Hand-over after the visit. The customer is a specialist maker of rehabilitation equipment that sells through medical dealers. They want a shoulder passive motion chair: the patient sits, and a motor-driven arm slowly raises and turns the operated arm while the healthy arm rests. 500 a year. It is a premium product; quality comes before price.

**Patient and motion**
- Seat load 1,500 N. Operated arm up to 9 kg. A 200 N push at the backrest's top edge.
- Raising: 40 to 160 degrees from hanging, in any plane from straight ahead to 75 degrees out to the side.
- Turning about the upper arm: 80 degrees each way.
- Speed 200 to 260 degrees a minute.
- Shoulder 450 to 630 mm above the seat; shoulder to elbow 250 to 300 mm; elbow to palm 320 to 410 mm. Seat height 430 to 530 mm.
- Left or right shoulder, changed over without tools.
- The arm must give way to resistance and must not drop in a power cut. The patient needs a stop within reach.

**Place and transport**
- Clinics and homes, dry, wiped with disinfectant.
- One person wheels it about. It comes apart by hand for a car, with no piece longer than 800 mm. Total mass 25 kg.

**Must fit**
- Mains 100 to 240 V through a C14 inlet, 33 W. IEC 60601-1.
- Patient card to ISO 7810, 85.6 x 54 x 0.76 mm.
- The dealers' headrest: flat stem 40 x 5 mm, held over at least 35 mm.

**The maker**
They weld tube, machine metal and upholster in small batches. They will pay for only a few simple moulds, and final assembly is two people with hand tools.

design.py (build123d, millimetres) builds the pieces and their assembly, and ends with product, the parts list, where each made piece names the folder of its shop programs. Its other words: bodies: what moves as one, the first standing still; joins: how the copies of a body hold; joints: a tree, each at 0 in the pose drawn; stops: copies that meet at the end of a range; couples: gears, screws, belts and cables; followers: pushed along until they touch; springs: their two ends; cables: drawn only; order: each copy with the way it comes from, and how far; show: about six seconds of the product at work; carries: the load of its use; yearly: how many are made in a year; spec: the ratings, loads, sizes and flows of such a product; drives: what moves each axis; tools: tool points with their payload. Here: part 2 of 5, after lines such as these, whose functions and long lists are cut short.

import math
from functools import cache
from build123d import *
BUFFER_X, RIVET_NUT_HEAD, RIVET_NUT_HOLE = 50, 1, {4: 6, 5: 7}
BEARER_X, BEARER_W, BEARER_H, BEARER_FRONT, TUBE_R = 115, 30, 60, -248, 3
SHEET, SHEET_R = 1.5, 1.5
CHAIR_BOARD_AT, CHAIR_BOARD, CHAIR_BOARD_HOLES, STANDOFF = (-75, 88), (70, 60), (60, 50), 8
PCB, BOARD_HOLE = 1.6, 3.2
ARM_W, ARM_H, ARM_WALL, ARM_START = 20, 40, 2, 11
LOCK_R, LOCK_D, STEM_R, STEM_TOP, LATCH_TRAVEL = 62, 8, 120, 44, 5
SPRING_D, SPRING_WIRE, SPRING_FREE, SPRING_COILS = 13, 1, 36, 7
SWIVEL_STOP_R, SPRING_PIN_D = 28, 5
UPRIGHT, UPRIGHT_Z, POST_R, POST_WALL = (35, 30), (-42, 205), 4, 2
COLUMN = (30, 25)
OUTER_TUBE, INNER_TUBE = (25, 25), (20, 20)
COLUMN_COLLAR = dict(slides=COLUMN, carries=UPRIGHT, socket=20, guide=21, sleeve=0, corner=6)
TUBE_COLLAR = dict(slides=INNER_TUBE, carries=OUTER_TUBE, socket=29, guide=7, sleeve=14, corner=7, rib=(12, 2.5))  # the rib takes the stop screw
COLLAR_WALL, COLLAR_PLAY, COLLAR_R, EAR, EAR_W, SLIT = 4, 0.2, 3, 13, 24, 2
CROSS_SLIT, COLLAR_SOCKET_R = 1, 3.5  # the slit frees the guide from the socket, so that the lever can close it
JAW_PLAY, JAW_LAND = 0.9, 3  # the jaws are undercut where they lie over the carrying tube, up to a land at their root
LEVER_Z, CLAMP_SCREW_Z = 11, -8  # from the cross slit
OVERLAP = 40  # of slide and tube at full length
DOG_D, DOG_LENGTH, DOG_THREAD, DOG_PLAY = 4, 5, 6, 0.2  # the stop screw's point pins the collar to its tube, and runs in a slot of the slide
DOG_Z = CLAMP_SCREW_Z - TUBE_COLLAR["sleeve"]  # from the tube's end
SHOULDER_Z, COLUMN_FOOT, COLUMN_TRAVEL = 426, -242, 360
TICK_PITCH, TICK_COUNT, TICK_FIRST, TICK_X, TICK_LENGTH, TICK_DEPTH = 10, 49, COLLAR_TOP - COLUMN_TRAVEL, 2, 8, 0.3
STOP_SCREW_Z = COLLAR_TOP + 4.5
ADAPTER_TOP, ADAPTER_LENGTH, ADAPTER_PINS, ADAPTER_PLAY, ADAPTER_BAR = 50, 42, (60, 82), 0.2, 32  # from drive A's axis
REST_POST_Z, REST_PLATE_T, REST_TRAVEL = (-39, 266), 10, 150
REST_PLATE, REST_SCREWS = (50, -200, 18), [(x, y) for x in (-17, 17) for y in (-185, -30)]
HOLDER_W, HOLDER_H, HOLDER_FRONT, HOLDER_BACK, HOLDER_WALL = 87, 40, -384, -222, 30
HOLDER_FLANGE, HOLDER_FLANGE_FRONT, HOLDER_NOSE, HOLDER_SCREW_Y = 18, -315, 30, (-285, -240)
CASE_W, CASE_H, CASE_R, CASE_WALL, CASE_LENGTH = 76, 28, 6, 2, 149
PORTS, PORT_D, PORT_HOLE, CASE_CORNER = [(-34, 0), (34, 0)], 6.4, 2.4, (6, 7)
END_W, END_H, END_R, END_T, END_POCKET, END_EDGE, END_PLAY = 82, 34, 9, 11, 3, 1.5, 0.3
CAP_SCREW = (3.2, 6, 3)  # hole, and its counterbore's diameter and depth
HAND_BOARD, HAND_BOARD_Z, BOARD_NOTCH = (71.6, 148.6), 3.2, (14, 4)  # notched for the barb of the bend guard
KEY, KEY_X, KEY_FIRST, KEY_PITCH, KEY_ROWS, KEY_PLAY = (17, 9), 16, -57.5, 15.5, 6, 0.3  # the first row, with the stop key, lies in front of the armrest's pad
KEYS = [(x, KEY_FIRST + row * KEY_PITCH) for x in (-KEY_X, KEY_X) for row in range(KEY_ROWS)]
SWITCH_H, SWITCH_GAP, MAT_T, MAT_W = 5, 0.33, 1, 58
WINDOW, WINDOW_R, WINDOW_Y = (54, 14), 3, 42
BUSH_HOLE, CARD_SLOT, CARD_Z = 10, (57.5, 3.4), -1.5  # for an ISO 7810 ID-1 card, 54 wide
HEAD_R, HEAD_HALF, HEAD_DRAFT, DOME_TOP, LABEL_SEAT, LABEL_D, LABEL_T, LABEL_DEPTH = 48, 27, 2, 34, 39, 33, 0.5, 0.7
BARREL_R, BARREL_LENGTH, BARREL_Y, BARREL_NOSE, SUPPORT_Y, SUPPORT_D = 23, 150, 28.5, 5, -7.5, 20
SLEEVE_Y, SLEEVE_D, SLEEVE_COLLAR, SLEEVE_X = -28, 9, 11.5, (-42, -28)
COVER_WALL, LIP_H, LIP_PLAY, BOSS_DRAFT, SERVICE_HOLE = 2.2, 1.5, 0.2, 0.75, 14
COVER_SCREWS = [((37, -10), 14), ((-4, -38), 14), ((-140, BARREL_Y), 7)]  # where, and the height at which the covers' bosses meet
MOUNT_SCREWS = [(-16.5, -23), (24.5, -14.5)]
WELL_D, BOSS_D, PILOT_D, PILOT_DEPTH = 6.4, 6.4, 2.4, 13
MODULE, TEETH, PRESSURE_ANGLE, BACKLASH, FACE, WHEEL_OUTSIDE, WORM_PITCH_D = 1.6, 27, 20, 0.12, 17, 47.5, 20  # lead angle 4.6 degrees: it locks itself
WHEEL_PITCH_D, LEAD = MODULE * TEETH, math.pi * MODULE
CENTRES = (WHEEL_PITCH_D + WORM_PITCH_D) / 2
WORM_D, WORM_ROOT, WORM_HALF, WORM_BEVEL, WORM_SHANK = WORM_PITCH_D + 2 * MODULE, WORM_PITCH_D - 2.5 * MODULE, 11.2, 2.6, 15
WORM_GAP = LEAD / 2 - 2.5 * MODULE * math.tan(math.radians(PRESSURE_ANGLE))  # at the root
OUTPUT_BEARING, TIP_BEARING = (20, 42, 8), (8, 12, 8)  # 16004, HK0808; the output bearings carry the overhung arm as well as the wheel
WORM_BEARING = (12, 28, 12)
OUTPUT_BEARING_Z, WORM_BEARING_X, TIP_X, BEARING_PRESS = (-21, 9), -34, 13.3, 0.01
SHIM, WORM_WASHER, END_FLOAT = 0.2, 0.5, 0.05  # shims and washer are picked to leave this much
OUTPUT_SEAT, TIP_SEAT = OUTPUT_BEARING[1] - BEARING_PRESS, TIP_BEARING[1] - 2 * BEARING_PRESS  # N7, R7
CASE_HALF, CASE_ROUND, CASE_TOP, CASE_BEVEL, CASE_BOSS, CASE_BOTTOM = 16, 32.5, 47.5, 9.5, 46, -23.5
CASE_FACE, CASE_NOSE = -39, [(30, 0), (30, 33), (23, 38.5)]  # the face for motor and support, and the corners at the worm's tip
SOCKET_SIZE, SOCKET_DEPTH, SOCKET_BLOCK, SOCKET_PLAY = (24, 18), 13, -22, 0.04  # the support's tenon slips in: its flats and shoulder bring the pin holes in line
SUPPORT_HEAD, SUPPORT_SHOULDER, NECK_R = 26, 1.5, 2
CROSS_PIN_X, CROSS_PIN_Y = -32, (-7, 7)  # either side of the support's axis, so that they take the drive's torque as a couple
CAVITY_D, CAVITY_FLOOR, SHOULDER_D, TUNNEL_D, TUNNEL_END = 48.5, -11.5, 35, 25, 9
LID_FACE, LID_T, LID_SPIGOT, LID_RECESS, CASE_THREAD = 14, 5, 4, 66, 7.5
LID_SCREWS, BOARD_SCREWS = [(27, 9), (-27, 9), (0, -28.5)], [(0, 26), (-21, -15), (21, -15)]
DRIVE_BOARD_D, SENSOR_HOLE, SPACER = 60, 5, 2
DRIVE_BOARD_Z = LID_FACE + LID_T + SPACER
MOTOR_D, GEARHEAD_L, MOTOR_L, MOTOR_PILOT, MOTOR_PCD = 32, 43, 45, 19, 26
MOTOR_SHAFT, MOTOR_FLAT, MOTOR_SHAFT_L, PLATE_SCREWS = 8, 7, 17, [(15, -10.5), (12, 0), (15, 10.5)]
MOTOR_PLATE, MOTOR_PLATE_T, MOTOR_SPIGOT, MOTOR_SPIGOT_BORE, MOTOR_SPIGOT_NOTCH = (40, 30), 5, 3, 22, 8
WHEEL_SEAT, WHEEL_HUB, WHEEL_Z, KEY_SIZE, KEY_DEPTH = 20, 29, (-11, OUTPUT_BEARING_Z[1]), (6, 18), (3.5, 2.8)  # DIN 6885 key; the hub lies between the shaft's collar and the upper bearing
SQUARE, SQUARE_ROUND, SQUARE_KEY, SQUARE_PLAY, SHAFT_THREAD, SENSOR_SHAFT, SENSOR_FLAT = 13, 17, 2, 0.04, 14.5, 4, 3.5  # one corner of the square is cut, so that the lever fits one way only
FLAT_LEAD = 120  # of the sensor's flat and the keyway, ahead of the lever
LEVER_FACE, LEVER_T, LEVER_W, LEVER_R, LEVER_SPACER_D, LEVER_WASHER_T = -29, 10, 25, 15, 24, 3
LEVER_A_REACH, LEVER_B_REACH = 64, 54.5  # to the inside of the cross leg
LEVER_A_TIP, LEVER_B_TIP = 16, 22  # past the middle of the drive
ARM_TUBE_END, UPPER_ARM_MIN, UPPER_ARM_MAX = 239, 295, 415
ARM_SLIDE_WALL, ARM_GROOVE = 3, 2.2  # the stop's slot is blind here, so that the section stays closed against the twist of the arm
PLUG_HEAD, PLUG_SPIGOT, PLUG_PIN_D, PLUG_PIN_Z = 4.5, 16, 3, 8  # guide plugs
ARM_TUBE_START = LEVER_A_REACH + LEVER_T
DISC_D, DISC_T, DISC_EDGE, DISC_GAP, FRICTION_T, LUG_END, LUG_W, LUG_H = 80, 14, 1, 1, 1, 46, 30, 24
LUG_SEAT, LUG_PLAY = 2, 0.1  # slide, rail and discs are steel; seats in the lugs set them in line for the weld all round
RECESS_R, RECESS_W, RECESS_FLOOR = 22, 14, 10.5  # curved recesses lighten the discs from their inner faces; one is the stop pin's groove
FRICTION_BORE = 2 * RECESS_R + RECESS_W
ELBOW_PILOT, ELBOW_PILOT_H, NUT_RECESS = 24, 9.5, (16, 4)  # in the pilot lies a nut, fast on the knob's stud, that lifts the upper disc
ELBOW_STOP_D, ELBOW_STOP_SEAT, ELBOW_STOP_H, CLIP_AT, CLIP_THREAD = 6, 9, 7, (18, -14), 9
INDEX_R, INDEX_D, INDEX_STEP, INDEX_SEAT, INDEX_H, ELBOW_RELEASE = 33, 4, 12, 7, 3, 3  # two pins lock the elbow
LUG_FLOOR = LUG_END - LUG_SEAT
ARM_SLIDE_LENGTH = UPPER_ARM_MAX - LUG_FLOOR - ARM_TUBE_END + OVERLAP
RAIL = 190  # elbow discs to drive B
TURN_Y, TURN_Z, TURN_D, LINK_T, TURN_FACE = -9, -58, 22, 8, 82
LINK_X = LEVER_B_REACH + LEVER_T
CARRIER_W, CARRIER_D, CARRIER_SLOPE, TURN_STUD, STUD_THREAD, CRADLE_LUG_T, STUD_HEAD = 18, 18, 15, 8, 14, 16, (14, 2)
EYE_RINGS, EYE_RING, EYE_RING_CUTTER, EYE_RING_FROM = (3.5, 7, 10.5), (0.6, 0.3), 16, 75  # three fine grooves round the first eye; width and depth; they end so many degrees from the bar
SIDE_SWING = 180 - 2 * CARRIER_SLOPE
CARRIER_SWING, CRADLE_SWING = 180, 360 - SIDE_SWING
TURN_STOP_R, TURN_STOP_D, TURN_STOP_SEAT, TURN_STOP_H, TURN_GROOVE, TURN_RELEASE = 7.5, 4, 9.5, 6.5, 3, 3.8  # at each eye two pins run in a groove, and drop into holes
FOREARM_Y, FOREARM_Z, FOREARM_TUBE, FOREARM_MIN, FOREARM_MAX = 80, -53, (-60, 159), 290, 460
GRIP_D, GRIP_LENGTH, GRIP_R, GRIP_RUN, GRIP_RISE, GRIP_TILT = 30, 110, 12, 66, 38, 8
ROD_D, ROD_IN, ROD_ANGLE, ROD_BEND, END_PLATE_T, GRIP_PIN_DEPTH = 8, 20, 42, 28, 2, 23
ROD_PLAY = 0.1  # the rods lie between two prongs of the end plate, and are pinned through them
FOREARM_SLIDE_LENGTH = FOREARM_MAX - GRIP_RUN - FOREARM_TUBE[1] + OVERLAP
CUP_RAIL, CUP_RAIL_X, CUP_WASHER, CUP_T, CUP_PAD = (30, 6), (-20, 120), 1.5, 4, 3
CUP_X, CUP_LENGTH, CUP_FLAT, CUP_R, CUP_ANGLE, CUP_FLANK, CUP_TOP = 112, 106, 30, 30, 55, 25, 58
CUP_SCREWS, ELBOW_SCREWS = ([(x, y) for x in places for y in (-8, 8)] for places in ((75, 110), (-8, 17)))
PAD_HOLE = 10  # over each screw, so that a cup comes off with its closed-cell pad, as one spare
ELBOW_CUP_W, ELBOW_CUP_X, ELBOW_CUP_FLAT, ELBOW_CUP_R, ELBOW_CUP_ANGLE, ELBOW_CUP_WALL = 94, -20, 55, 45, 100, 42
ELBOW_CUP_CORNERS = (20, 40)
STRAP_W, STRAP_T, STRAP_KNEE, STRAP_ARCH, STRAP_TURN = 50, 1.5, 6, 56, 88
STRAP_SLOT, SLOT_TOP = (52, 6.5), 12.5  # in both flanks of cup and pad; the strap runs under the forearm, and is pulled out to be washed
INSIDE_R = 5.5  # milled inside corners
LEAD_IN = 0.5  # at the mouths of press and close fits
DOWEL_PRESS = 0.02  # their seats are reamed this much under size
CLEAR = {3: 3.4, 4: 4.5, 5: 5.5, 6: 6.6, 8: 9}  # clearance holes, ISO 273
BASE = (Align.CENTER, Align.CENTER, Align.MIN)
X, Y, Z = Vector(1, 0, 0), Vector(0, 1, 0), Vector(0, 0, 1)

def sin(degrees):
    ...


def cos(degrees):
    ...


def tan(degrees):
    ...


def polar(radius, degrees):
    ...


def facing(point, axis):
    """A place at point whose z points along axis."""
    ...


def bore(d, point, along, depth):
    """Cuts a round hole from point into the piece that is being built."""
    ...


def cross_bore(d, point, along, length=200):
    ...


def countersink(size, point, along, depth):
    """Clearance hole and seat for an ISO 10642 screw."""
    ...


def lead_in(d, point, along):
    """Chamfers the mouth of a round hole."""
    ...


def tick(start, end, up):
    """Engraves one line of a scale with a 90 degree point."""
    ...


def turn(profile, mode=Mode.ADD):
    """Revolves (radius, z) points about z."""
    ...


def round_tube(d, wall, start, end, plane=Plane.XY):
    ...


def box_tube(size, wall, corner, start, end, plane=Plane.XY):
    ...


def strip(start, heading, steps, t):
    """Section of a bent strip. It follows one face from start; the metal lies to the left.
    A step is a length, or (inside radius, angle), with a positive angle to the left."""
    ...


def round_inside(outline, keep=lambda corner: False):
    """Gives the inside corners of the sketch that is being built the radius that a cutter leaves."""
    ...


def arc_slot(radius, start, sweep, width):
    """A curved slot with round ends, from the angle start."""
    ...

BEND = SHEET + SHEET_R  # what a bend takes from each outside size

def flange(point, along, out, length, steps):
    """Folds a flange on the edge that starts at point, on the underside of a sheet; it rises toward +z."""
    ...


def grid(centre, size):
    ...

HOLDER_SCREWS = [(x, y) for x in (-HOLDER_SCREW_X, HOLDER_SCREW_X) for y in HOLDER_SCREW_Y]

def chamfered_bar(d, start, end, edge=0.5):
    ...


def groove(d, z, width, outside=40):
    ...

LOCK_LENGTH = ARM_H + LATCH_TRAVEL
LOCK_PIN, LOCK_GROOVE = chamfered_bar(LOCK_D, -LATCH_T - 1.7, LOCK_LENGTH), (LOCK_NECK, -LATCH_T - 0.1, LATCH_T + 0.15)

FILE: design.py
STEM_LENGTH, STEM_THREADS = STEM_TOP + ARM_H / 2, (9, 11)
LATCH_STEM = chamfered_bar(LOCK_D, 0, LOCK_LENGTH)[:3] + [(LOCK_D / 2, LOCK_LENGTH), (5, LOCK_LENGTH), (5, STEM_LENGTH - 0.5), (4.5, STEM_LENGTH), (0, STEM_LENGTH)]


@cache
def make_lock_pin():
    with BuildPart() as pin:
        turn(LOCK_PIN)
        groove(*LOCK_GROOVE)
    return pin.part


@cache
def make_latch_stem():
    with BuildPart() as stem:
        turn(LATCH_STEM)
        bore(3, (0, 0, 0), Z, STEM_THREADS[0])
        bore(5, (0, 0, STEM_LENGTH), -Z, STEM_THREADS[1])
    return stem.part


@cache
def make_latch_spring():
    with BuildPart() as spring:
        round_tube(SPRING_D, SPRING_WIRE, 0, STEM_TOP - ARM_H / 2)
    return spring.part


def ear_x(carries, **_):
    """Where a collar's two screws cross its slit."""
    return -carries[0] / 2 - COLLAR_WALL - EAR / 2


def collar_outline(carries, corner, rib=None):
    with BuildSketch() as outline:
        RectangleRounded(carries[0] + 2 * COLLAR_WALL, carries[1] + 2 * COLLAR_WALL, corner)
        RectangleRounded(carries[0] / 2 + COLLAR_WALL + EAR, EAR_W, 3, align=(Align.MAX, Align.CENTER))
        if rib:
            RectangleRounded(rib[0], carries[1] / 2 + COLLAR_WALL + rib[1], 1.5, align=(Align.CENTER, Align.MIN))
    return outline.sketch


def collar_opening(tube, play):
    with BuildSketch() as opening:
        RectangleRounded(tube[0] + play, tube[1] + play, COLLAR_R)
    return opening.sketch


def collar_socket(carries, sleeve):
    """Where the lever's part lies over the tube, its root has more play across the slit than the guide."""
    with BuildSketch() as opening:
        RectangleRounded(carries[0] + COLLAR_PLAY / 2, carries[1] + COLLAR_PLAY * (1.5 if sleeve else 0.5), COLLAR_SOCKET_R)
    return opening.sketch


def collar_undercut(carries):
    """The jaws stay clear of the carrying tube as they close, so that the lever grips the slide."""
    with BuildSketch() as undercut:
        with Locations((-JAW_LAND / 2, 0)):
            RectangleRounded(carries[0] + COLLAR_PLAY / 2 - JAW_LAND, carries[1] + JAW_PLAY, COLLAR_SOCKET_R)
    return undercut.sketch


RIB_TOP = OUTER_TUBE[1] / 2 + COLLAR_WALL + TUBE_COLLAR["rib"][1]


def collar(slides, carries, socket, guide, sleeve, corner, rib=None):
    """The carrying tube ends at z = 0. A screw draws the socket shut on it; the lever draws the guide shut on the sliding tube."""
    with BuildPart() as part:
        extrude(collar_outline(carries, corner, rib).moved(Pos(0, 0, -socket)), amount=socket + guide, dir=Z)
        extrude(collar_opening(slides, COLLAR_PLAY), amount=guide, dir=Z, mode=Mode.SUBTRACT)
        extrude(collar_socket(carries, sleeve), amount=socket, dir=-Z, mode=Mode.SUBTRACT)
        chamfer([edge for face in part.faces().filter_by(Plane.XY).sort_by(Axis.Z)[::2] for edge in face.inner_wires()[0].edges()], LEAD_IN)
        if sleeve:
            extrude(collar_undercut(carries), amount=sleeve + CROSS_SLIT, dir=-Z, mode=Mode.SUBTRACT)
        Box(100, SLIT, 100, align=(Align.MAX, Align.CENTER, Align.CENTER), mode=Mode.SUBTRACT)
        with Locations((carries[0] / 4, 0, -sleeve)):
            Box(100, 100, CROSS_SLIT, align=(Align.MAX, Align.CENTER, Align.MAX), mode=Mode.SUBTRACT)
        cross_bore(CLEAR[5], (ear_x(carries), 0, LEVER_Z - sleeve), Y)
        cross_bore(CLEAR[4], (ear_x(carries), 0, CLAMP_SCREW_Z - sleeve), Y)
        if rib:
            bore(6, (0, 0, DOG_Z), Y, RIB_TOP)
    return part.part


@cache
def make_column_collar():
    return collar(**COLUMN_COLLAR)


@cache
def make_tube_collar():
    return collar(**TUBE_COLLAR)


# ================================================================ healthy-arm rest
def make_armrest_post():
    with BuildPart() as post:
        box_tube(COLUMN, POST_WALL, POST_R, *REST_POST_Z)
    return post.part


def make_armrest_plate():
    width, front, back = REST_PLATE
    with BuildPart() as plate:
        with BuildSketch():
            with Locations((0, front)):
                Rectangle(width, back - front, align=(Align.CENTER, Align.MIN))
            with Locations(*REST_SCREWS):
                Circle(2, mode=Mode.SUBTRACT)
        extrude(amount=REST_PLATE_T)
    return plate.part


def make_programmer_holder():
    """An open tray that hangs by two flanges; y as on the armrest."""
    half, back = HOLDER_W / 2 - BEND, HOLDER_BACK - BEND
    wall = [(SHEET_R, 90), HOLDER_H - 2 * BEND]
    with BuildPart() as holder:
        with Locations((0, HOLDER_FRONT)):
            Box(2 * half, back - HOLDER_FRONT, SHEET, align=(Align.CENTER, Align.MIN, Align.MIN))
        flange((-half, back, 0), X, Y, 2 * half, [(SHEET_R, 90), HOLDER_WALL - BEND])
        for side in (-1, 1):
            flange((side * half, HOLDER_FRONT, 0), Y, X * side, HOLDER_FLANGE_FRONT - HOLDER_FRONT, [wall[0], wall[1] - SHEET])
        fillet(holder.edges().filter_by(Axis.X).group_by(Axis.Y)[0].group_by(Axis.Z)[-1], HOLDER_NOSE)
        for side in (-1, 1):
            flange((side * half, HOLDER_FLANGE_FRONT, 0), Y, X * side, back - HOLDER_FLANGE_FRONT, wall + [(SHEET_R, -90), HOLDER_FLANGE - SHEET_R])
        for x, y in HOLDER_SCREWS:
            cross_bore(4, (x, y, HOLDER_H), Z, 10)
    return holder.part


# ================================================================ programmer
def case_section():
    """The extrusion: a screw port in the middle of each side; the board lies in the slots between the ports and the corners."""
    inside = (CASE_W - 2 * CASE_WALL, CASE_H - 2 * CASE_WALL)
    with BuildSketch() as section:
        RectangleRounded(CASE_W, CASE_H, CASE_R)
        Rectangle(inside[0] - 2 * CASE_CORNER[0], inside[1], mode=Mode.SUBTRACT)
        Rectangle(inside[0], inside[1] - 2 * CASE_CORNER[1], mode=Mode.SUBTRACT)
        with Locations(*PORTS):
            RectangleRounded(PORT_D, PORT_D, 1)
            Circle(PORT_HOLE / 2, mode=Mode.SUBTRACT)
    return section.sketch


def make_programmer_case():
    with BuildPart() as case:
        extrude(Plane.XZ * case_section(), amount=CASE_LENGTH / 2, both=True)
        with BuildSketch(Plane.XY.offset(CASE_H / 2)):
            with Locations(*KEYS):
                SlotOverall(KEY[0] + 2 * KEY_PLAY, KEY[1] + 2 * KEY_PLAY)
            with Locations((0, WINDOW_Y)):
                RectangleRounded(*WINDOW, WINDOW_R)
        extrude(amount=-CASE_WALL, mode=Mode.SUBTRACT)
    return case.part


def end_cap():
    """The case's end seats on z = 0."""
    with BuildPart() as cap:
        with BuildSketch(Plane.XY.offset(-END_POCKET)):
            RectangleRounded(END_W, END_H, END_R)
        extrude(amount=END_T)
        chamfer(cap.faces().sort_by(Axis.Z)[-1].edges(), END_EDGE)
        with BuildSketch():
            RectangleRounded(CASE_W + END_PLAY, CASE_H + END_PLAY, CASE_R)
        extrude(amount=-END_POCKET, mode=Mode.SUBTRACT)
        with Locations(*[(x, y, END_T - END_POCKET) for x, y in PORTS]):
            CounterBoreHole(CAP_SCREW[0] / 2, CAP_SCREW[1] / 2, CAP_SCREW[2])
    return cap.part


def make_cable_cap():
    with BuildPart() as cap:
        add(end_cap())
        Hole(BUSH_HOLE / 2)
    return cap.part


def make_card_cap():
    with BuildPart() as cap:
        add(end_cap())
        with BuildSketch():
            with Locations((0, CARD_Z)):
                SlotOverall(*CARD_SLOT)
        extrude(amount=END_T, mode=Mode.SUBTRACT)
    return cap.part


KEY_PLUNGER = CASE_H / 2 - CASE_WALL - MAT_T - HAND_BOARD_Z - PCB - SWITCH_H - SWITCH_GAP


def make_keymat():
    with BuildPart() as mat:
        with BuildSketch():
            with Locations((0, KEY_FIRST + (KEY_ROWS - 1) * KEY_PITCH / 2)):
                RectangleRounded(MAT_W, KEY_ROWS * KEY_PITCH, 3)
        extrude(amount=MAT_T)
        with BuildSketch(Plane.XY.offset(MAT_T)):
            with Locations(*KEYS):
                SlotOverall(*KEY)
        extrude(amount=CASE_WALL + 1)
        with Locations(*[(x, y, -KEY_PLUNGER) for x, y in KEYS]):
            Cylinder(2, KEY_PLUNGER, align=BASE)
    return mat.part


def make_display_window():
    with BuildPart() as window:
        with BuildSketch():
            RectangleRounded(WINDOW[0] - 0.1, WINDOW[1] - 0.1, WINDOW_R)
        extrude(amount=CASE_WALL)
    return window.part


def make_programmer_board():
    with BuildPart() as board:
        with BuildSketch():
            Rectangle(*HAND_BOARD)
            with Locations((0, -HAND_BOARD[1] / 2)):
                RectangleRounded(BOARD_NOTCH[0], 2 * BOARD_NOTCH[1], 1, mode=Mode.SUBTRACT)
        extrude(amount=PCB)
    return board.part


def make_chair_board():
    with BuildPart() as board:
        Box(*CHAIR_BOARD, PCB, align=BASE)
        with Locations(*grid((0, 0), CHAIR_BOARD_HOLES)):
            Hole(BOARD_HOLE / 2)
    return board.part


# ================================================================ column
COLUMN_TOP, SADDLE_D = SHOULDER_Z - HEAD_R + 5, 2 * HEAD_R + 1  # as sawn, and the saddle for the drive's head


def make_column():
    face = -COLUMN[1] / 2
    with BuildPart() as column:
        box_tube(COLUMN, POST_WALL, POST_R, COLUMN_FOOT, COLUMN_TOP)
        cross_bore(SADDLE_D, (0, -SUPPORT_Y, SHOULDER_Z), X)
        for below in ADAPTER_PINS:
            cross_bore(SPRING_PIN_D, (0, 0, SHOULDER_Z - below), X)
        bore(RIVET_NUT_HOLE[4], (0, 0, STOP_SCREW_Z), -Y, COLUMN[1])
        for k in range(TICK_COUNT):
            z = TICK_FIRST + k * TICK_PITCH
            tick((TICK_X, face, z), (TICK_X + TICK_LENGTH, face, z), -Y)
    return column.part


ADAPTER = tuple(side - 2 * POST_WALL - ADAPTER_PLAY for side in COLUMN)
TENON_END, NECK_END = CASE_FACE + SOCKET_DEPTH - 0.3, CASE_FACE - SUPPORT_SHOULDER


def tenon_outline(play=SOCKET_PLAY):
    """Narrow along x, the way of the pins."""
    with BuildSketch() as outline:
        RectangleRounded(SOCKET_SIZE[1] - play, SOCKET_SIZE[0] - play, INSIDE_R - play / 2)
    return outline.sketch


def support(start, foot=0):
    """A neck that passes the covers, a shoulder that seats on the gear case, and the tenon; z = 0 is the drive's axis. foot: the length of bar left under the neck."""
    bar = [(0, start - foot), (ADAPTER_BAR / 2, start - foot), (ADAPTER_BAR / 2, start)] if foot else [(0, start)]
    with BuildPart() as part:
        with BuildSketch(Plane.XZ) as half:
            Polygon(*bar, (SUPPORT_D / 2, start), (SUPPORT_D / 2, NECK_END), (SUPPORT_HEAD / 2, NECK_END), (SUPPORT_HEAD / 2, CASE_FACE), (0, CASE_FACE), align=None)
            corners = half.vertices().filter_by(lambda corner: abs(corner.X - SUPPORT_D / 2) < 0.01).sort_by(Axis.Y)
            fillet(corners if foot else corners[-1], NECK_R)
        revolve(axis=Axis.Z)
        extrude(tenon_outline().moved(Pos(0, 0, CASE_FACE)), amount=TENON_END - CASE_FACE, dir=Z)
        chamfer(part.faces().sort_by(Axis.Z)[-1].edges(), LEAD_IN)
        for y in CROSS_PIN_Y:
            cross_bore(SPRING_PIN_D, (0, y, CROSS_PIN_X), X)
    return part.part


def make_column_adapter():
    with BuildPart() as adapter:
        add(support(-ADAPTER_TOP, ADAPTER_LENGTH))
        with BuildSketch(Plane.XY.offset(NECK_R - ADAPTER_TOP)):
            Circle(ADAPTER_BAR)
            RectangleRounded(*ADAPTER, POST_R, mode=Mode.SUBTRACT)
        extrude(amount=-ADAPTER_LENGTH - NECK_R, mode=Mode.SUBTRACT)
        for below in ADAPTER_PINS:
            cross_bore(SPRING_PIN_D, (0, 0, -below), X)
    return adapter.part


# ================================================================ drive: one design for A and B
WORM_COLLAR_X, WORM_TIP = WORM_BEARING_X + WORM_BEARING[2], TIP_X + TIP_BEARING[2]
TIP_FLOOR, TUNNEL_POINT = WORM_TIP + 0.7, TUNNEL_D / 2 / tan(59)
BORE_RING = (29.4, WORM_BEARING_X - SHIM - 1.3, 1.3)  # DIN 472 groove: diameter, x, width
WORM_GROOVE = (11.5, WORM_BEARING_X - WORM_WASHER - 1.1, 1.1)  # DIN 471 groove


def case_outline():
    with BuildSketch() as outline:
        Polygon((CASE_FACE, SOCKET_BLOCK), (0, SOCKET_BLOCK), *CASE_NOSE, (BARREL_NOSE, CASE_TOP), (CASE_FACE, CASE_TOP), align=None)
        Circle(CASE_ROUND)
        round_inside(outline)
    return outline.sketch


def case_socket():
    return Plane(origin=(CASE_FACE, SUPPORT_Y, 0), x_dir=Z, z_dir=X) * tenon_outline(0)


@cache
def make_gear_case():
    mouth = Vector(CASE_FACE, CENTRES, 0)
    with BuildPart() as case:
        extrude(case_outline(), amount=CASE_HALF, both=True)
        with BuildSketch(Plane.YZ):  # the corners that lie in the barrel
            with Locations(*[(CASE_TOP, side * CASE_HALF) for side in (-1, 1)]):
                RegularPolygon(CASE_BEVEL, 4)
        extrude(amount=-CASE_FACE, both=True, mode=Mode.SUBTRACT)
        with Locations((0, 0, CASE_BOTTOM)):
            Cylinder(CASE_BOSS / 2, -CASE_BOTTOM, align=BASE)
        bore(LID_RECESS, (0, 0, LID_FACE), Z, CASE_HALF)
        for d, top, floor in ((CAVITY_D, LID_FACE, CAVITY_FLOOR), (OUTPUT_SEAT, CAVITY_FLOOR, OUTPUT_BEARING_Z[0])):
            bore(d, (0, 0, top), -Z, top - floor)
            lead_in(d, (0, 0, top), -Z)
        cross_bore(SHOULDER_D, (0, 0, 0), Z)
        for d, end in ((WORM_BEARING[1], WORM_COLLAR_X), (TUNNEL_D, TUNNEL_END), (TIP_SEAT, TIP_FLOOR)):
            bore(d, mouth, X, end - CASE_FACE)
        with Locations(facing((TUNNEL_END, CENTRES, 0), X)):  # the drill's point leads the needle bearing into its seat
            Cone(TUNNEL_D / 2, 0, TUNNEL_POINT, align=BASE, mode=Mode.SUBTRACT)
        bore(BORE_RING[0], (BORE_RING[1], CENTRES, 0), X, BORE_RING[2])
        extrude(case_socket(), amount=SOCKET_DEPTH, dir=X, mode=Mode.SUBTRACT)
        chamfer(case.faces().sort_by(Axis.X)[0].inner_wires().sort_by(Axis.Y)[0].edges(), LEAD_IN)
        lead_in(WORM_BEARING[1], mouth, X)
        for y in CROSS_PIN_Y:
            cross_bore(SPRING_PIN_D, (CROSS_PIN_X, SUPPORT_Y + y, 0), Z)
        for x, y in LID_SCREWS:
            bore(3, (x, y, LID_FACE), -Z, CASE_THREAD)
        for x, y in MOUNT_SCREWS:
            bore(3, (x, y, -CASE_HALF), Z, CASE_THREAD)
        for y, z in PLATE_SCREWS:
            bore(3, (CASE_FACE, y, z), X, CASE_THREAD)
    return case.part


LID_TOP, LID_FOOT, JOURNAL_TOP = LID_FACE + LID_T, LID_FACE - LID_SPIGOT, OUTPUT_BEARING_Z[1] + OUTPUT_BEARING[2]
LID_SEAT, LID_BORE = JOURNAL_TOP + SHIM + END_FLOAT, OUTPUT_BEARING[1] + BEARING_PRESS  # H7: this bearing floats, under a shim
LID_OUTSIDE = [(CAVITY_D / 2 - 0.5, LID_FOOT), (CAVITY_D / 2 - 0.02, LID_FOOT + 0.5), (CAVITY_D / 2 - 0.02, LID_FACE), (CASE_ROUND, LID_FACE), (CASE_ROUND, LID_TOP)]
LID_INSIDE = [(LID_BORE / 2 + 0.5, LID_FOOT), (LID_BORE / 2, LID_FOOT + 0.5), (LID_BORE / 2, LID_SEAT), (SHOULDER_D / 2, LID_SEAT), (SHOULDER_D / 2, LID_TOP)]


@cache
def make_gear_lid():
    with BuildPart() as lid:
        turn(LID_OUTSIDE + LID_INSIDE[::-1])
        for x, y in LID_SCREWS:
            countersink(3, (x, y, LID_TOP), -Z, LID_T)
        for x, y in BOARD_SCREWS:
            bore(3, (x, y, LID_TOP), -Z, LID_T)
    return lid.part


MOTOR_SCREWS = [polar(MOTOR_PCD / 2, angle) for angle in range(45, 360, 90)]
MOTOR_PLATE_EARS = [(y - CENTRES, z) for y, z in PLATE_SCREWS]
MOTOR_SPIGOT_D, MOTOR_PILOT_BORE = WORM_BEARING[1] - 0.02, MOTOR_PILOT + 0.02


def motor_plate_outline():
    with BuildSketch() as outline:
        with Locations((BARREL_Y - CENTRES, 0)):
            Circle(MOTOR_PLATE[0] / 2)
            Rectangle(MOTOR_PLATE[0] + 2, MOTOR_PLATE[1], mode=Mode.INTERSECT)
    return outline.sketch


@cache
def make_motor_plate():
    """Its spigot enters the seat of the worm's bearing, and its bore takes the motor's pilot: motor and worm stand in line."""
    top = MOTOR_PLATE_T + MOTOR_SPIGOT
    with BuildPart() as plate:
        extrude(motor_plate_outline(), amount=MOTOR_PLATE_T, dir=Z)
        turn(chamfered_bar(MOTOR_SPIGOT_D, 0, top))
        cross_bore(MOTOR_PILOT_BORE, (0, 0, 0), Z)
        bore(MOTOR_SPIGOT_BORE, (0, 0, top), -Z, MOTOR_SPIGOT)
        for x, y in MOTOR_SCREWS:
            bore(MOTOR_SPIGOT_NOTCH, (x, y, top), -Z, MOTOR_SPIGOT)
            countersink(3, (x, y, MOTOR_PLATE_T), -Z, MOTOR_PLATE_T)
        for x, y in MOTOR_PLATE_EARS:
            cross_bore(CLEAR[3], (x, y, 0), Z)
    return plate.part


WORM_END, WORM_SOCKET, WORM_PILOT = CASE_FACE - 0.8, 13.5, (6, 21)  # the pilot hole goes on past the socket, and takes the broach's chips
WORM_JOURNAL, TIP_JOURNAL, UNDERCUT = (WORM_BEARING[0] + BEARING_PRESS) / 2, TIP_BEARING[0] / 2, (1, 0.2)  # undercut: width, depth
WORM = [(0, WORM_END), (WORM_JOURNAL - 0.5, WORM_END), (WORM_JOURNAL, WORM_END + 0.5), (WORM_JOURNAL, WORM_COLLAR_X), (WORM_SHANK / 2, WORM_COLLAR_X),
        (WORM_SHANK / 2, -WORM_HALF), (WORM_D / 2, WORM_BEVEL - WORM_HALF), (WORM_D / 2, WORM_HALF - WORM_BEVEL), (WORM_SHANK / 2, WORM_HALF),
        (TIP_JOURNAL, WORM_HALF), (TIP_JOURNAL, WORM_TIP - 0.5), (TIP_JOURNAL - 0.5, WORM_TIP), (0, WORM_TIP)]


def d_section(d, across):
    with BuildSketch() as section:
        Circle(d / 2)
        split(bisect_by=Plane.YZ.offset(across - d / 2), keep=Keep.BOTTOM)
    return section.sketch


@cache
def make_worm():
    """Single start, right hand; a gap lies on +x at z = 0."""
    root, out = WORM_ROOT / 2, WORM_D / 2 + 0.3
    mouth = WORM_GAP / 2 + (out - root) * tan(PRESSURE_ANGLE)
    with BuildPart() as one_turn:
        with BuildLine() as helix:
            Helix(LEAD, LEAD, root)
        with BuildSketch(Plane.XZ):
            Polygon((root, -WORM_GAP / 2), (out, -mouth), (out, mouth), (root, WORM_GAP / 2), align=None)
        sweep(path=helix.line, is_frenet=True)
    with BuildPart() as worm:
        turn(WORM)
        with BuildSketch(Plane.XZ):
            with Locations((TIP_JOURNAL - UNDERCUT[1], WORM_HALF)):
                SlotOverall(2 * UNDERCUT[0], UNDERCUT[0], align=Align.MIN)
        revolve(axis=Axis.Z, mode=Mode.SUBTRACT)
        for k in range(-3, 3):
            add(one_turn.part.moved(Pos(0, 0, k * LEAD)), mode=Mode.SUBTRACT)
        groove(*WORM_GROOVE)
        bore(WORM_PILOT[0], (0, 0, WORM_END), Z, WORM_PILOT[1])
        extrude(d_section(MOTOR_SHAFT + 0.04, MOTOR_FLAT + 0.04).moved(Pos(0, 0, WORM_END)), amount=WORM_SOCKET, mode=Mode.SUBTRACT)
    return worm.part


SHAFT_END, JOURNAL, SHAFT_SEAT = LEVER_FACE - LEVER_T + 0.3, (OUTPUT_BEARING[0] + BEARING_PRESS) / 2, WHEEL_SEAT / 2 + 0.015
SHAFT_SHOULDER, SHAFT_TIP, KEY_Z = OUTPUT_BEARING_Z[0] + OUTPUT_BEARING[2], DRIVE_BOARD_Z + PCB + 4, sum(WHEEL_Z) / 2
SQUARE_END = LEVER_FACE + 0.3  # the lever seats on its spacer, and that on the bearing
OUTPUT_SHAFT = [(0, SHAFT_END), (SQUARE_ROUND / 2 - 0.5, SHAFT_END), (SQUARE_ROUND / 2, SHAFT_END + 0.5), (SQUARE_ROUND / 2, SQUARE_END), (JOURNAL - 0.5, SQUARE_END), (JOURNAL, SQUARE_END + 0.5),
                (JOURNAL, SHAFT_SHOULDER), (11.5, SHAFT_SHOULDER), (11.5, WHEEL_Z[0]), (SHAFT_SEAT, WHEEL_Z[0]), (SHAFT_SEAT, WHEEL_Z[1] - 0.5), (JOURNAL, WHEEL_Z[1]),
                (JOURNAL, JOURNAL_TOP), (JOURNAL - 0.5, JOURNAL_TOP + 0.5), (SENSOR_SHAFT / 2, JOURNAL_TOP + 0.5), (SENSOR_SHAFT / 2, SHAFT_TIP - 0.3), (SENSOR_SHAFT / 2 - 0.3, SHAFT_TIP), (0, SHAFT_TIP)]


def keyed_square(play=0):
    """As in the lever, which points along x."""
    with BuildSketch() as square:
        Rectangle(SQUARE - play, SQUARE - play)
        chamfer(square.vertices().group_by(Axis.X)[0].sort_by(Axis.Y)[-1], SQUARE_KEY - play * (1 - sin(45)))
    return square.sketch


def shaft_square(inset=0):
    return Rot(0, 0, -FLAT_LEAD) * keyed_square(SQUARE_PLAY + 2 * inset)

@cache
def make_output_shaft():
    """Keyway and flat lie on +x."""
    with BuildPart() as shaft:
        turn(OUTPUT_SHAFT)
        with BuildSketch(Plane.XY.offset(SQUARE_END)):
            Circle(JOURNAL + 1)
            add(shaft_square(), mode=Mode.SUBTRACT)
        extrude(amount=SHAFT_END - SQUARE_END, mode=Mode.SUBTRACT)
        with BuildSketch(Plane.XY.offset(SHAFT_END), mode=Mode.PRIVATE) as tip:
            add(shaft_square(LEAD_IN))
        extrude(tip.sketch, amount=SHAFT_TIP - SHAFT_END, taper=-45, mode=Mode.INTERSECT)
        with BuildSketch(Plane.YZ.offset(WHEEL_SEAT / 2 - KEY_DEPTH[0])):
            with Locations((0, KEY_Z)):
                SlotOverall(KEY_SIZE[1], KEY_SIZE[0], rotation=90)
        extrude(amount=KEY_SIZE[0], mode=Mode.SUBTRACT)
        with Locations((SENSOR_FLAT - SENSOR_SHAFT / 2, 0, DRIVE_BOARD_Z)):
            Box(SENSOR_SHAFT, SENSOR_SHAFT, 10, align=(Align.MIN, Align.CENTER, Align.MIN), mode=Mode.SUBTRACT)
        bore(6, (0, 0, SHAFT_END), Z, SHAFT_THREAD)
    return shaft.part


@cache
def make_lever_spacer():
    with BuildPart() as spacer:
        turn(chamfered_bar(LEVER_SPACER_D, LEVER_FACE, OUTPUT_BEARING_Z[0], 0.2))
        Hole(OUTPUT_BEARING[0] / 2 + 0.05)
    return spacer.part


@cache
def make_drive_board():
    with BuildPart() as board:
        Cylinder(DRIVE_BOARD_D / 2, PCB, align=BASE)
        Hole(SENSOR_HOLE / 2)
        with Locations(*BOARD_SCREWS):
            Hole(BOARD_HOLE / 2)
    return board.part


@cache
def drive_body(side, inset):
    """Head and barrel on one side of the parting: domed toward the label (side 1), flat toward the patient (side -1)."""
    foot, rim, top = HEAD_R - inset, HEAD_HALF - inset, DOME_TOP - inset
    shoulder, end, radius = foot - rim * tan(HEAD_DRAFT), inset - BARREL_LENGTH, BARREL_R - inset
    with BuildPart() as body:
        with BuildSketch(Plane.XZ) as head:
            with BuildLine():
                if side > 0:
                    Polyline((LABEL_SEAT / 2 + 1, top), (0, top), (0, 0), (foot, 0), (shoulder, rim))
                    RadiusArc((shoulder, rim), (LABEL_SEAT / 2 + 1, top), -140)
                else:
                    Polyline((0, 0), (foot, 0), (shoulder, -rim), (0, -rim), close=True)
            make_face()
            fillet(head.vertices().sort_by_distance((shoulder, side * rim, 0))[0], 3.5 - inset)
        revolve(axis=Axis.Z)
        with BuildSketch() as barrel:
            with BuildLine():
                Polyline((BARREL_NOSE, BARREL_Y + radius), (end + 1.5, BARREL_Y + radius), (end, BARREL_Y), (BARREL_NOSE + radius, BARREL_Y))
                RadiusArc((BARREL_NOSE + radius, BARREL_Y), (BARREL_NOSE, BARREL_Y + radius), -radius)
            make_face()
            fillet(barrel.vertices().sort_by_distance((end, BARREL_Y + radius, 0))[0], 3.5 - inset)
        revolve(axis=Axis((0, BARREL_Y, 0), X * side), revolution_arc=180)
    return body.part


def parting_outline(inset):
    with BuildSketch() as outline:
        add(drive_body(1, inset).faces().filter_by(Plane.XY).group_by(Axis.Z)[0])
    return outline.sketch


def cone(point, side, d, start, end, widens):
    """A boss or core pin from the height start to end, with draft; d holds at start."""
    with BuildPart() as pin:
        with Locations(facing((*point, start), Z * side)):
            Cone(d / 2, d / 2 + widens * abs(end - start) * tan(BOSS_DRAFT), abs(end - start), align=BASE)
    return pin.part


def cover_openings(grow=0):
    """Half-round mouths for the support and the cable's sleeve."""
    with BuildPart() as mouths:
        for d, y, start in ((SUPPORT_D + 0.6, SUPPORT_Y, -36), (SLEEVE_D, SLEEVE_Y, SLEEVE_X[1] + 1)):
            with Locations(facing((start, y, 0), -X)):
                Cylinder(d / 2 + grow, HEAD_R + 4 + start, align=BASE)
    return mouths.part


@cache
def make_outer_cover():
    with BuildPart() as shell:
        add(drive_body(1, 0))
        add(drive_body(1, COVER_WALL), mode=Mode.SUBTRACT)
        for point, foot in COVER_SCREWS:
            add(cone(point, 1, BOSS_D, foot, DOME_TOP, 1) & drive_body(1, COVER_WALL / 2))
            add(cone(point, 1, PILOT_D, foot, foot + PILOT_DEPTH, -0.7), mode=Mode.SUBTRACT)
        extrude(parting_outline((COVER_WALL - LIP_PLAY) / 2) - parting_outline(COVER_WALL + 0.4), amount=LIP_H + 0.2, dir=Z, mode=Mode.SUBTRACT)
        bore(LABEL_SEAT, (0, 0, DOME_TOP), -Z, LABEL_DEPTH)
        bore(SERVICE_HOLE, (0, 0, DOME_TOP), -Z, 2 * COVER_WALL)
        add(cover_openings(), mode=Mode.SUBTRACT)
    return shell.part


WELLS = COVER_SCREWS + [(point, -CASE_HALF) for point in MOUNT_SCREWS]  # where, and the height of the top


def well(point, top):
    return cone(point, -1, WELL_D, top - COVER_WALL, -HEAD_HALF - 1, 1)


@cache
def make_inner_cover():
    with BuildPart() as shell:
        add(drive_body(-1, 0))
        add(drive_body(-1, COVER_WALL), mode=Mode.SUBTRACT)
        extrude(parting_outline((COVER_WALL + LIP_PLAY) / 2) - parting_outline(COVER_WALL), amount=LIP_H, dir=Z)
        for point, top in WELLS:
            add(cone(point, -1, WELL_D + 3, top, -HEAD_HALF, 1) & (drive_body(-1, COVER_WALL / 2) + drive_body(1, COVER_WALL / 2)))
            add(well(point, top), mode=Mode.SUBTRACT)
            cross_bore(CLEAR[3], (*point, 0), Z)
        bore(LEVER_SPACER_D + 1.5, (0, 0, 0), -Z, HEAD_HALF)
        add(cover_openings(), mode=Mode.SUBTRACT)
    return shell.part


@cache
def make_service_cap():
    with BuildPart() as cap:
        Cylinder(LABEL_D / 2, LABEL_T, align=BASE)
    return cap.part


def lever_steps(reach, tip):
    return [reach + LEVER_W / 2 - LEVER_R, (LEVER_R, 90), tip - LEVER_FACE - LEVER_R]


def output_lever(reach, tip):
    """Sits on the shaft's square, and bends round the head's rim to its middle plane."""
    with BuildPart() as lever:
        extrude(Plane.XZ * strip((-LEVER_W / 2, 0), 0, lever_steps(reach, tip), LEVER_T), amount=LEVER_W / 2, both=True)
        fillet(lever.edges().filter_by(Axis.Z).group_by(Axis.X)[0] + lever.edges().filter_by(Axis.X).group_by(Axis.Z)[-1], LEVER_W / 2 - 1)
        extrude(keyed_square(), amount=LEVER_T + 1, both=True, mode=Mode.SUBTRACT)
    return lever.part


def make_lift_lever():
    return output_lever(LEVER_A_REACH, LEVER_A_TIP)


def make_rotation_lever():
    return output_lever(LEVER_B_REACH, LEVER_B_TIP)


# ================================================================ upper arm and elbow joint
def outer_tube(start, end):
    """The stop screw's point passes through its underside, +y."""
    with BuildPart() as tube:
        box_tube(OUTER_TUBE, POST_WALL, POST_R, start, end)
        bore(DOG_D + DOG_PLAY, (0, 0, end + DOG_Z), Y, OUTER_TUBE[1])
    return tube.part


def make_upper_arm_tube():
    return outer_tube(0, ARM_TUBE_END - ARM_TUBE_START)


def stop_slot(travel):
    """On the slide's underside; its ends meet the stop screw's point."""
    with BuildSketch(Plane.XZ.offset(-INNER_TUBE[1] / 2)) as slot:
        with Locations((0, OVERLAP + DOG_Z + travel / 2)):
            SlotOverall(travel + DOG_D, DOG_D + DOG_PLAY, rotation=90)
    return slot.sketch


def slide_tube(length, wall, corner, travel, slot_depth):
    with BuildPart() as tube:
        box_tube(INNER_TUBE, wall, corner, 0, length)
        cross_bore(PLUG_PIN_D, (0, 0, PLUG_PIN_Z), X)
        extrude(stop_slot(travel), amount=slot_depth, dir=-Y, mode=Mode.SUBTRACT)
    return tube.part


def make_upper_arm_slide():
    return slide_tube(ARM_SLIDE_LENGTH, ARM_SLIDE_WALL, POST_R, UPPER_ARM_MAX - UPPER_ARM_MIN, ARM_GROOVE)


PLUG_SLIDES = OUTER_TUBE[0] - 2 * POST_WALL - 0.3
PLUG_FITS, ARM_PLUG_FITS = (INNER_TUBE[0] - 2 * wall - 0.2 for wall in (POST_WALL, ARM_SLIDE_WALL))


def guide_plug(fits):
    """Its head runs in the outer tube, and bears the slide's inner end."""
    with BuildPart() as plug:
        with BuildSketch():
            RectangleRounded(PLUG_SLIDES, PLUG_SLIDES, TUBE_R)
        extrude(amount=-PLUG_HEAD)
        with BuildSketch():
            RectangleRounded(fits, fits, TUBE_R)
        extrude(amount=PLUG_SPIGOT)
        cross_bore(PLUG_PIN_D, (0, 0, PLUG_PIN_Z), X)
    return plug.part


def make_guide_plug():
    return guide_plug(PLUG_FITS)


def make_arm_guide_plug():
    return guide_plug(ARM_PLUG_FITS)


def disc_outline():
    with BuildSketch() as outline:
        Circle(DISC_D / 2)
        Rectangle(LUG_END, LUG_W, align=(Align.MIN, Align.CENTER))
        round_inside(outline)
    return outline.sketch


def elbow_disc():
    """Lies above the joint's middle plane; its lug reaches across that plane, clear of the other disc."""
    with BuildPart() as disc:
        with Locations((0, 0, FRICTION_T / 2)):
            Cylinder(DISC_D / 2, DISC_T - FRICTION_T / 2, align=BASE)
        chamfer(disc.edges().group_by(Axis.Z)[-1], DISC_EDGE)
        extrude(disc_outline(), amount=LUG_H / 2, both=True)
        bore(DISC_D + 2 * DISC_GAP, (0, 0, FRICTION_T / 2), -Z, LUG_H)
    return disc.part


ELBOW_TICKS = [[(*polar(r, angle), DISC_T) for r in (DISC_D / 2 - 10, DISC_D / 2 - 3)] for angle in range(90, 271, INDEX_STEP)]
INDEX_PINS, INDEX_HOLES = [(0, -INDEX_R), (0, INDEX_R)], [polar(INDEX_R, angle) for angle in range(0, 360, INDEX_STEP)]

STOP_SHORT = 2 * math.degrees(math.asin((RECESS_W - ELBOW_STOP_D) / 4 / RECESS_R))  # the pin runs so far past the middle of its groove's round end
UPPER_RECESSES, LOWER_RECESSES = [(90 + STOP_SHORT, 180 - 2 * STOP_SHORT), (28, 28), (-56, 28)], [(35, 250)]  # first angle and sweep


def disc_recess(start, sweep):
    return arc_slot(RECESS_R, start, sweep, RECESS_W)


def slide_seat():
    with BuildSketch(Plane.YZ.offset(LUG_END)) as seat:
        RectangleRounded(INNER_TUBE[0] + 2 * LUG_PLAY, INNER_TUBE[1] + 2 * LUG_PLAY, TUBE_R)
    return seat.sketch


def make_upper_disc():
    face = FRICTION_T / 2
    with BuildPart() as disc:
        add(elbow_disc())
        bore(ELBOW_PILOT, (0, 0, 0), Z, ELBOW_PILOT_H + 0.5)
        lead_in(ELBOW_PILOT, (0, 0, face), Z)
        cross_bore(CLEAR[8], (0, 0, 0), Z)
        for recess in UPPER_RECESSES:
            extrude(disc_recess(*recess), amount=RECESS_FLOOR, dir=Z, mode=Mode.SUBTRACT)
        for x, y in INDEX_HOLES:
            bore(INDEX_D + 0.1, (x, y, 0), Z, INDEX_H + 0.5)
            lead_in(INDEX_D + 0.1, (x, y, face), Z)
        bore(SUPPORT_D + LUG_PLAY, (LUG_END, 0, 0), -X, LUG_SEAT)
        for start, end in ELBOW_TICKS:
            tick(start, end, Z)
    return disc.part


def make_lower_disc():
    """Drawn upside down, like the upper one."""
    with BuildPart() as disc:
        add(elbow_disc())
        turn(chamfered_bar(ELBOW_PILOT - 0.06, -ELBOW_PILOT_H, 2, 0.3))
        cross_bore(8, (0, 0, 0), Z)
        bore(NUT_RECESS[0], (0, 0, -ELBOW_PILOT_H), Z, NUT_RECESS[1])
        for recess in LOWER_RECESSES:
            extrude(disc_recess(*recess), amount=RECESS_FLOOR, dir=Z, mode=Mode.SUBTRACT)
        bore(ELBOW_STOP_D - DOWEL_PRESS, (RECESS_R, 0, 0), Z, ELBOW_STOP_SEAT + 1)
        with Locations(*INDEX_PINS):
            Cylinder((INDEX_D - DOWEL_PRESS) / 2, INDEX_SEAT + 1, align=BASE, mode=Mode.SUBTRACT)
        bore(4, (*CLIP_AT, DISC_T), -Z, CLIP_THREAD)
        extrude(slide_seat(), amount=-LUG_SEAT, mode=Mode.SUBTRACT)
    return disc.part


def make_friction_ring():
    with BuildPart() as ring:
        round_tube(DISC_D - 1, (DISC_D - 1 - FRICTION_BORE) / 2, 0, FRICTION_T)
        with Locations(*INDEX_PINS):
            Hole(INDEX_D / 2 + 0.5)
    return ring.part


RAIL_START = LUG_FLOOR - RAIL


def make_front_rail():
    return support(RAIL_START)


# ================================================================ forearm support
BOSS_SPIGOT, BOSS_LENGTH, STUD_LENGTH, STUD_R = 10, TURN_FACE - LINK_X - LINK_T, CARRIER_W + 12, TURN_STUD / 2 - 0.02
TURN_BOSS = [(0, -LINK_T), (BOSS_SPIGOT / 2 - 0.6, -LINK_T), (BOSS_SPIGOT / 2 - 0.1, 0.5 - LINK_T), (BOSS_SPIGOT / 2 - 0.1, 0), (TURN_D / 2, 0), (TURN_D / 2, BOSS_LENGTH),
             (STUD_R, BOSS_LENGTH), (STUD_R, BOSS_LENGTH + STUD_LENGTH - 1), (STUD_R - 1, BOSS_LENGTH + STUD_LENGTH), (0, BOSS_LENGTH + STUD_LENGTH)]
STOP_ANGLES = [90 + side * SIDE_SWING / 4 for side in (-1, 1)]
TURN_STOPS = [polar(TURN_STOP_R, angle) for angle in STOP_ANGLES]


def make_drop_link():
    with BuildPart() as link:
        with BuildSketch():
            SlotCenterPoint((0, TURN_Z / 2), (0, 0), TURN_D)
            with Locations((0, TURN_Z)):
                Circle(BOSS_SPIGOT / 2, mode=Mode.SUBTRACT)
        extrude(amount=LINK_T)
    return link.part


def make_turn_boss():
    with BuildPart() as boss:
        turn(TURN_BOSS)
        for x, y in TURN_STOPS:
            bore(TURN_STOP_D - DOWEL_PRESS, (x, y, BOSS_LENGTH), -Z, TURN_STOP_SEAT + 1)
    return boss.part


CARRIER_END = (FOREARM_Y - TURN_Y, (TURN_Y - FOREARM_Y) * tan(CARRIER_SLOPE))
CRADLE_RISE = FOREARM_Z - OUTER_TUBE[1] / 2 - TURN_Z - CARRIER_END[1]  # from the cradle's eye up to the forearm tube


def carrier_outline():
    with BuildSketch() as outline:
        SlotCenterPoint((CARRIER_END[0] / 2, CARRIER_END[1] / 2), CARRIER_END, CARRIER_D)
        with Locations((0, 0), CARRIER_END):
            Circle(TURN_D / 2)
        round_inside(outline)
    return outline.sketch


def carrier_eye(centre, start, swing, lock):
    """The groove in which two pins swing from the angle start, and the places of the holes that lock them there and lock degrees on."""
    groove = Pos(centre) * arc_slot(TURN_STOP_R, start, SIDE_SWING / 2 + swing, TURN_STOP_D + 0.2)
    return groove, [tuple(Vector(centre) + polar(TURN_STOP_R, start + apart + on))[:2] for on in (0, lock) for apart in (0, SIDE_SWING / 2)]


CARRIER_EYES = [((0, 0), STOP_ANGLES[0], CARRIER_SWING, SIDE_SWING), (CARRIER_END, STOP_ANGLES[0] - CRADLE_SWING, CRADLE_SWING, CRADLE_SWING)]

EYE_RING_PATH = (TURN_D / 2 - EYE_RING[1] + EYE_RING_CUTTER / 2, EYE_RING_FROM - CARRIER_SLOPE, 360 - 2 * EYE_RING_FROM)  # of the saw's middle: radius, first angle, sweep


def make_carrier_bar():
    """The boss lies against z = 0, and the cradle against the other face."""
    with BuildPart() as bar:
        extrude(carrier_outline(), amount=CARRIER_W, dir=Z)
        for eye, z, along in zip(CARRIER_EYES, (0, CARRIER_W), (Z, -Z)):
            groove, locks = carrier_eye(*eye)
            cross_bore(TURN_STUD, (*eye[0], 0), Z)
            lead_in(TURN_STUD, (*eye[0], z), along)
            extrude(groove.moved(Pos(0, 0, z)), amount=TURN_GROOVE, dir=along, mode=Mode.SUBTRACT)
            for x, y in locks:
                bore(TURN_STOP_D + 0.1, (x, y, z), along, TURN_STOP_H + 0.3)
        for z in EYE_RINGS:
            extrude(arc_slot(*EYE_RING_PATH, EYE_RING_CUTTER).moved(Pos(0, 0, z)), amount=EYE_RING[0], dir=Z, mode=Mode.SUBTRACT)
    return bar.part


def cradle_lug_outline():
    with BuildSketch() as outline:
        Circle(TURN_D / 2)
        Rectangle(TURN_D, CRADLE_RISE, align=(Align.CENTER, Align.MIN))
    return outline.sketch


def make_cradle_lug():
    with BuildPart() as lug:
        extrude(cradle_lug_outline(), amount=CRADLE_LUG_T, dir=Z)
        cross_bore(TURN_STUD, (0, 0, 0), Z)
        lead_in(TURN_STUD, (0, 0, CRADLE_LUG_T), -Z)
        for x, y in TURN_STOPS:
            bore(TURN_STOP_D - DOWEL_PRESS, (x, y, 0), Z, TURN_STOP_SEAT + 1)
    return lug.part


STUD_SEAT, STUD_TOP = TURN_STUD / 2 + 0.015, CRADLE_LUG_T + STUD_HEAD[1]
CRADLE_STUD = [(0, -STUD_LENGTH), (STUD_R - 1, -STUD_LENGTH), (STUD_R, 1 - STUD_LENGTH), (STUD_R, 0), (STUD_SEAT, 0.5), (STUD_SEAT, CRADLE_LUG_T), (STUD_HEAD[0] / 2, CRADLE_LUG_T),
               (STUD_HEAD[0] / 2, STUD_TOP - 0.5), (STUD_HEAD[0] / 2 - 0.5, STUD_TOP), (0, STUD_TOP)]


def make_cradle_stud():
    with BuildPart() as stud:
        turn(CRADLE_STUD)
    return stud.part


def make_forearm_tube():
    return outer_tube(*FOREARM_TUBE)


ROD_PINS = [(side * ROD_D / 2 * cos(GRIP_TILT), 0, -PLUG_PIN_Z) for side in (-1, 1)]  # from the slide's end


def make_forearm_slide():
    with BuildPart() as slide:
        add(slide_tube(FOREARM_SLIDE_LENGTH, POST_WALL, TUBE_R, FOREARM_MAX - FOREARM_MIN, POST_WALL))
        for at in ROD_PINS:
            cross_bore(PLUG_PIN_D, Z * FOREARM_SLIDE_LENGTH + at, Y)
    return slide.part


def rod_slot():
    with BuildSketch() as slot:
        SlotOverall(2 * ROD_D + ROD_PLAY, ROD_D + ROD_PLAY, rotation=GRIP_TILT)
    return slot.sketch


def make_slide_end_plate():
    with BuildPart() as plate:
        with BuildSketch():
            RectangleRounded(*INNER_TUBE, TUBE_R)
        extrude(amount=END_PLATE_T)
        extrude(rod_slot(), amount=END_PLATE_T, dir=Z, mode=Mode.SUBTRACT)
        with BuildSketch():
            RectangleRounded(PLUG_FITS, PLUG_FITS, TUBE_R)
            Rectangle(2 * PLUG_FITS, ROD_D + ROD_PLAY, rotation=GRIP_TILT, mode=Mode.SUBTRACT)
        extrude(amount=-ROD_IN)
        for at in ROD_PINS:
            cross_bore(PLUG_PIN_D, at, Y)
    return plate.part


def make_cup_rail():
    with BuildPart() as rail:
        with Locations((CUP_RAIL_X[0], 0)):
            Box(CUP_RAIL_X[1] - CUP_RAIL_X[0], *CUP_RAIL, align=(Align.MIN, Align.CENTER, Align.MIN))
        with Locations(*CUP_SCREWS, *ELBOW_SCREWS):
            Hole(2)
    return rail.part


ROD_KNEE = GRIP_RUN - GRIP_RISE / tan(ROD_ANGLE)
ROD_SLOPE, ROD_PAST, GRIP_POCKET = GRIP_RISE / sin(ROD_ANGLE), 6, (2 * ROD_D - 0.06, ROD_D - 0.06)
ROD_ACROSS, ROD_UPRIGHT = Vector(sin(ROD_ANGLE), 0, -cos(ROD_ANGLE)), Vector(0, sin(GRIP_TILT), cos(GRIP_TILT))


@cache
def make_grip_rod():
    with BuildPart() as rod:
        with BuildLine(Plane.XZ) as path:
            FilletPolyline((-ROD_IN, 0), (ROD_KNEE, 0), Vector(ROD_KNEE, 0) + polar(ROD_SLOPE + ROD_PAST, ROD_ANGLE), radius=ROD_BEND)
        with BuildSketch(Plane.YZ.offset(-ROD_IN)):
            Circle(ROD_D / 2)
        sweep(path=path.line)
        cross_bore(PLUG_PIN_D, (GRIP_RUN, 0, GRIP_RISE), ROD_ACROSS, 2 * ROD_D)
        cross_bore(PLUG_PIN_D, (-PLUG_PIN_Z, 0, 0), ROD_UPRIGHT, 2 * ROD_D)
    return rod.part


def make_grip():
    with BuildPart() as grip:
        with BuildSketch(Plane.XZ):
            RectangleRounded(GRIP_D, GRIP_LENGTH, GRIP_R)
            split(bisect_by=Plane.YZ)
        revolve(axis=Axis.Z)
        with BuildSketch(Plane.YZ.offset(ROD_PAST)):
            SlotOverall(*GRIP_POCKET, rotation=90)
        extrude(amount=-GRIP_D, mode=Mode.SUBTRACT)
        for side in (-1, 1):  # pins from below
            bore(PLUG_PIN_D, (0, GRIP_D / 2, side * ROD_D / 2), -Y, GRIP_PIN_DEPTH)
    return grip.part


def trough(radius, t):
    """The forearm's trough, along x, with its underside on z = 0 and its flanks tapered."""
    with BuildPart() as part:
        extrude(Plane.YZ * strip((0, 0), 0, [CUP_FLAT / 2, (radius, CUP_ANGLE)], t), amount=CUP_LENGTH / 2, both=True)
        knee = (0, CUP_FLAT / 2 + (radius + t) * sin(CUP_ANGLE), (radius + t) * (1 - cos(CUP_ANGLE)))
        with BuildSketch(Plane(origin=knee, x_dir=X, z_dir=(0, -sin(CUP_ANGLE), cos(CUP_ANGLE)))):
            add(trough_flank())
        extrude(amount=t)
        mirror(about=Plane.XZ)
    return part.part


def trough_flank():
    with BuildSketch() as flank:
        Polygon((-CUP_LENGTH / 2, 0), (CUP_LENGTH / 2, 0), (CUP_TOP / 2 + 4, CUP_FLANK), (-CUP_TOP / 2 - 4, CUP_FLANK), align=None)
        fillet(flank.vertices().group_by(Axis.Y)[-1], 12)
        with Locations((0, SLOT_TOP)):
            RectangleRounded(*STRAP_SLOT, 1, align=(Align.CENTER, Align.MAX), mode=Mode.SUBTRACT)
    return flank.sketch


CUP_HOLES, ELBOW_HOLES = [(x - CUP_X, y) for x, y in CUP_SCREWS], [(ELBOW_CUP_X - x, y) for x, y in ELBOW_SCREWS]


def screwed_cup(shell, holes):
    with BuildPart() as cup:
        add(shell)
        for x, y in holes:
            countersink(4, (x, y, CUP_T), -Z, CUP_T)
    return cup.part


def cup_pad(shell, holes):
    with BuildPart() as pad:
        add(shell)
        for x, y in holes:
            bore(PAD_HOLE, (x, y, 0), Z, CUP_PAD)
    return pad.part


def make_forearm_cup():
    return screwed_cup(trough(CUP_R, CUP_T), CUP_HOLES)


def make_forearm_pad():
    return cup_pad(trough(CUP_R - CUP_PAD, CUP_PAD), CUP_HOLES)


def elbow_shell(radius, t):
    """Lies under the elbow and curls up outside it; the curl starts at x = 0."""
    with BuildPart() as part:
        extrude(Plane.XZ * strip((-ELBOW_CUP_FLAT, 0), 0, [ELBOW_CUP_FLAT, (radius, ELBOW_CUP_ANGLE), ELBOW_CUP_WALL], t), amount=ELBOW_CUP_W / 2, both=True)
        across = part.edges().filter_by(lambda edge: abs(edge.length - t) < 1e-6)
        fillet(across.sort_by(Axis.Z)[-2:], ELBOW_CUP_CORNERS[1])
        fillet(part.edges().filter_by(Axis.Z).group_by(Axis.X)[0], ELBOW_CUP_CORNERS[0])
    return part.part


def make_elbow_cup():
    return screwed_cup(elbow_shell(ELBOW_CUP_R, CUP_T), ELBOW_HOLES)


def make_elbow_pad():
    return cup_pad(elbow_shell(ELBOW_CUP_R - CUP_PAD, CUP_PAD), ELBOW_HOLES)


STRAP_FLOOR, STRAP_RISE, STRAP_HEADING, STRAP_REACH = (0, CUP_T + CUP_PAD), CUP_FLANK + 4 - SLOT_TOP, CUP_ANGLE + STRAP_TURN, 4
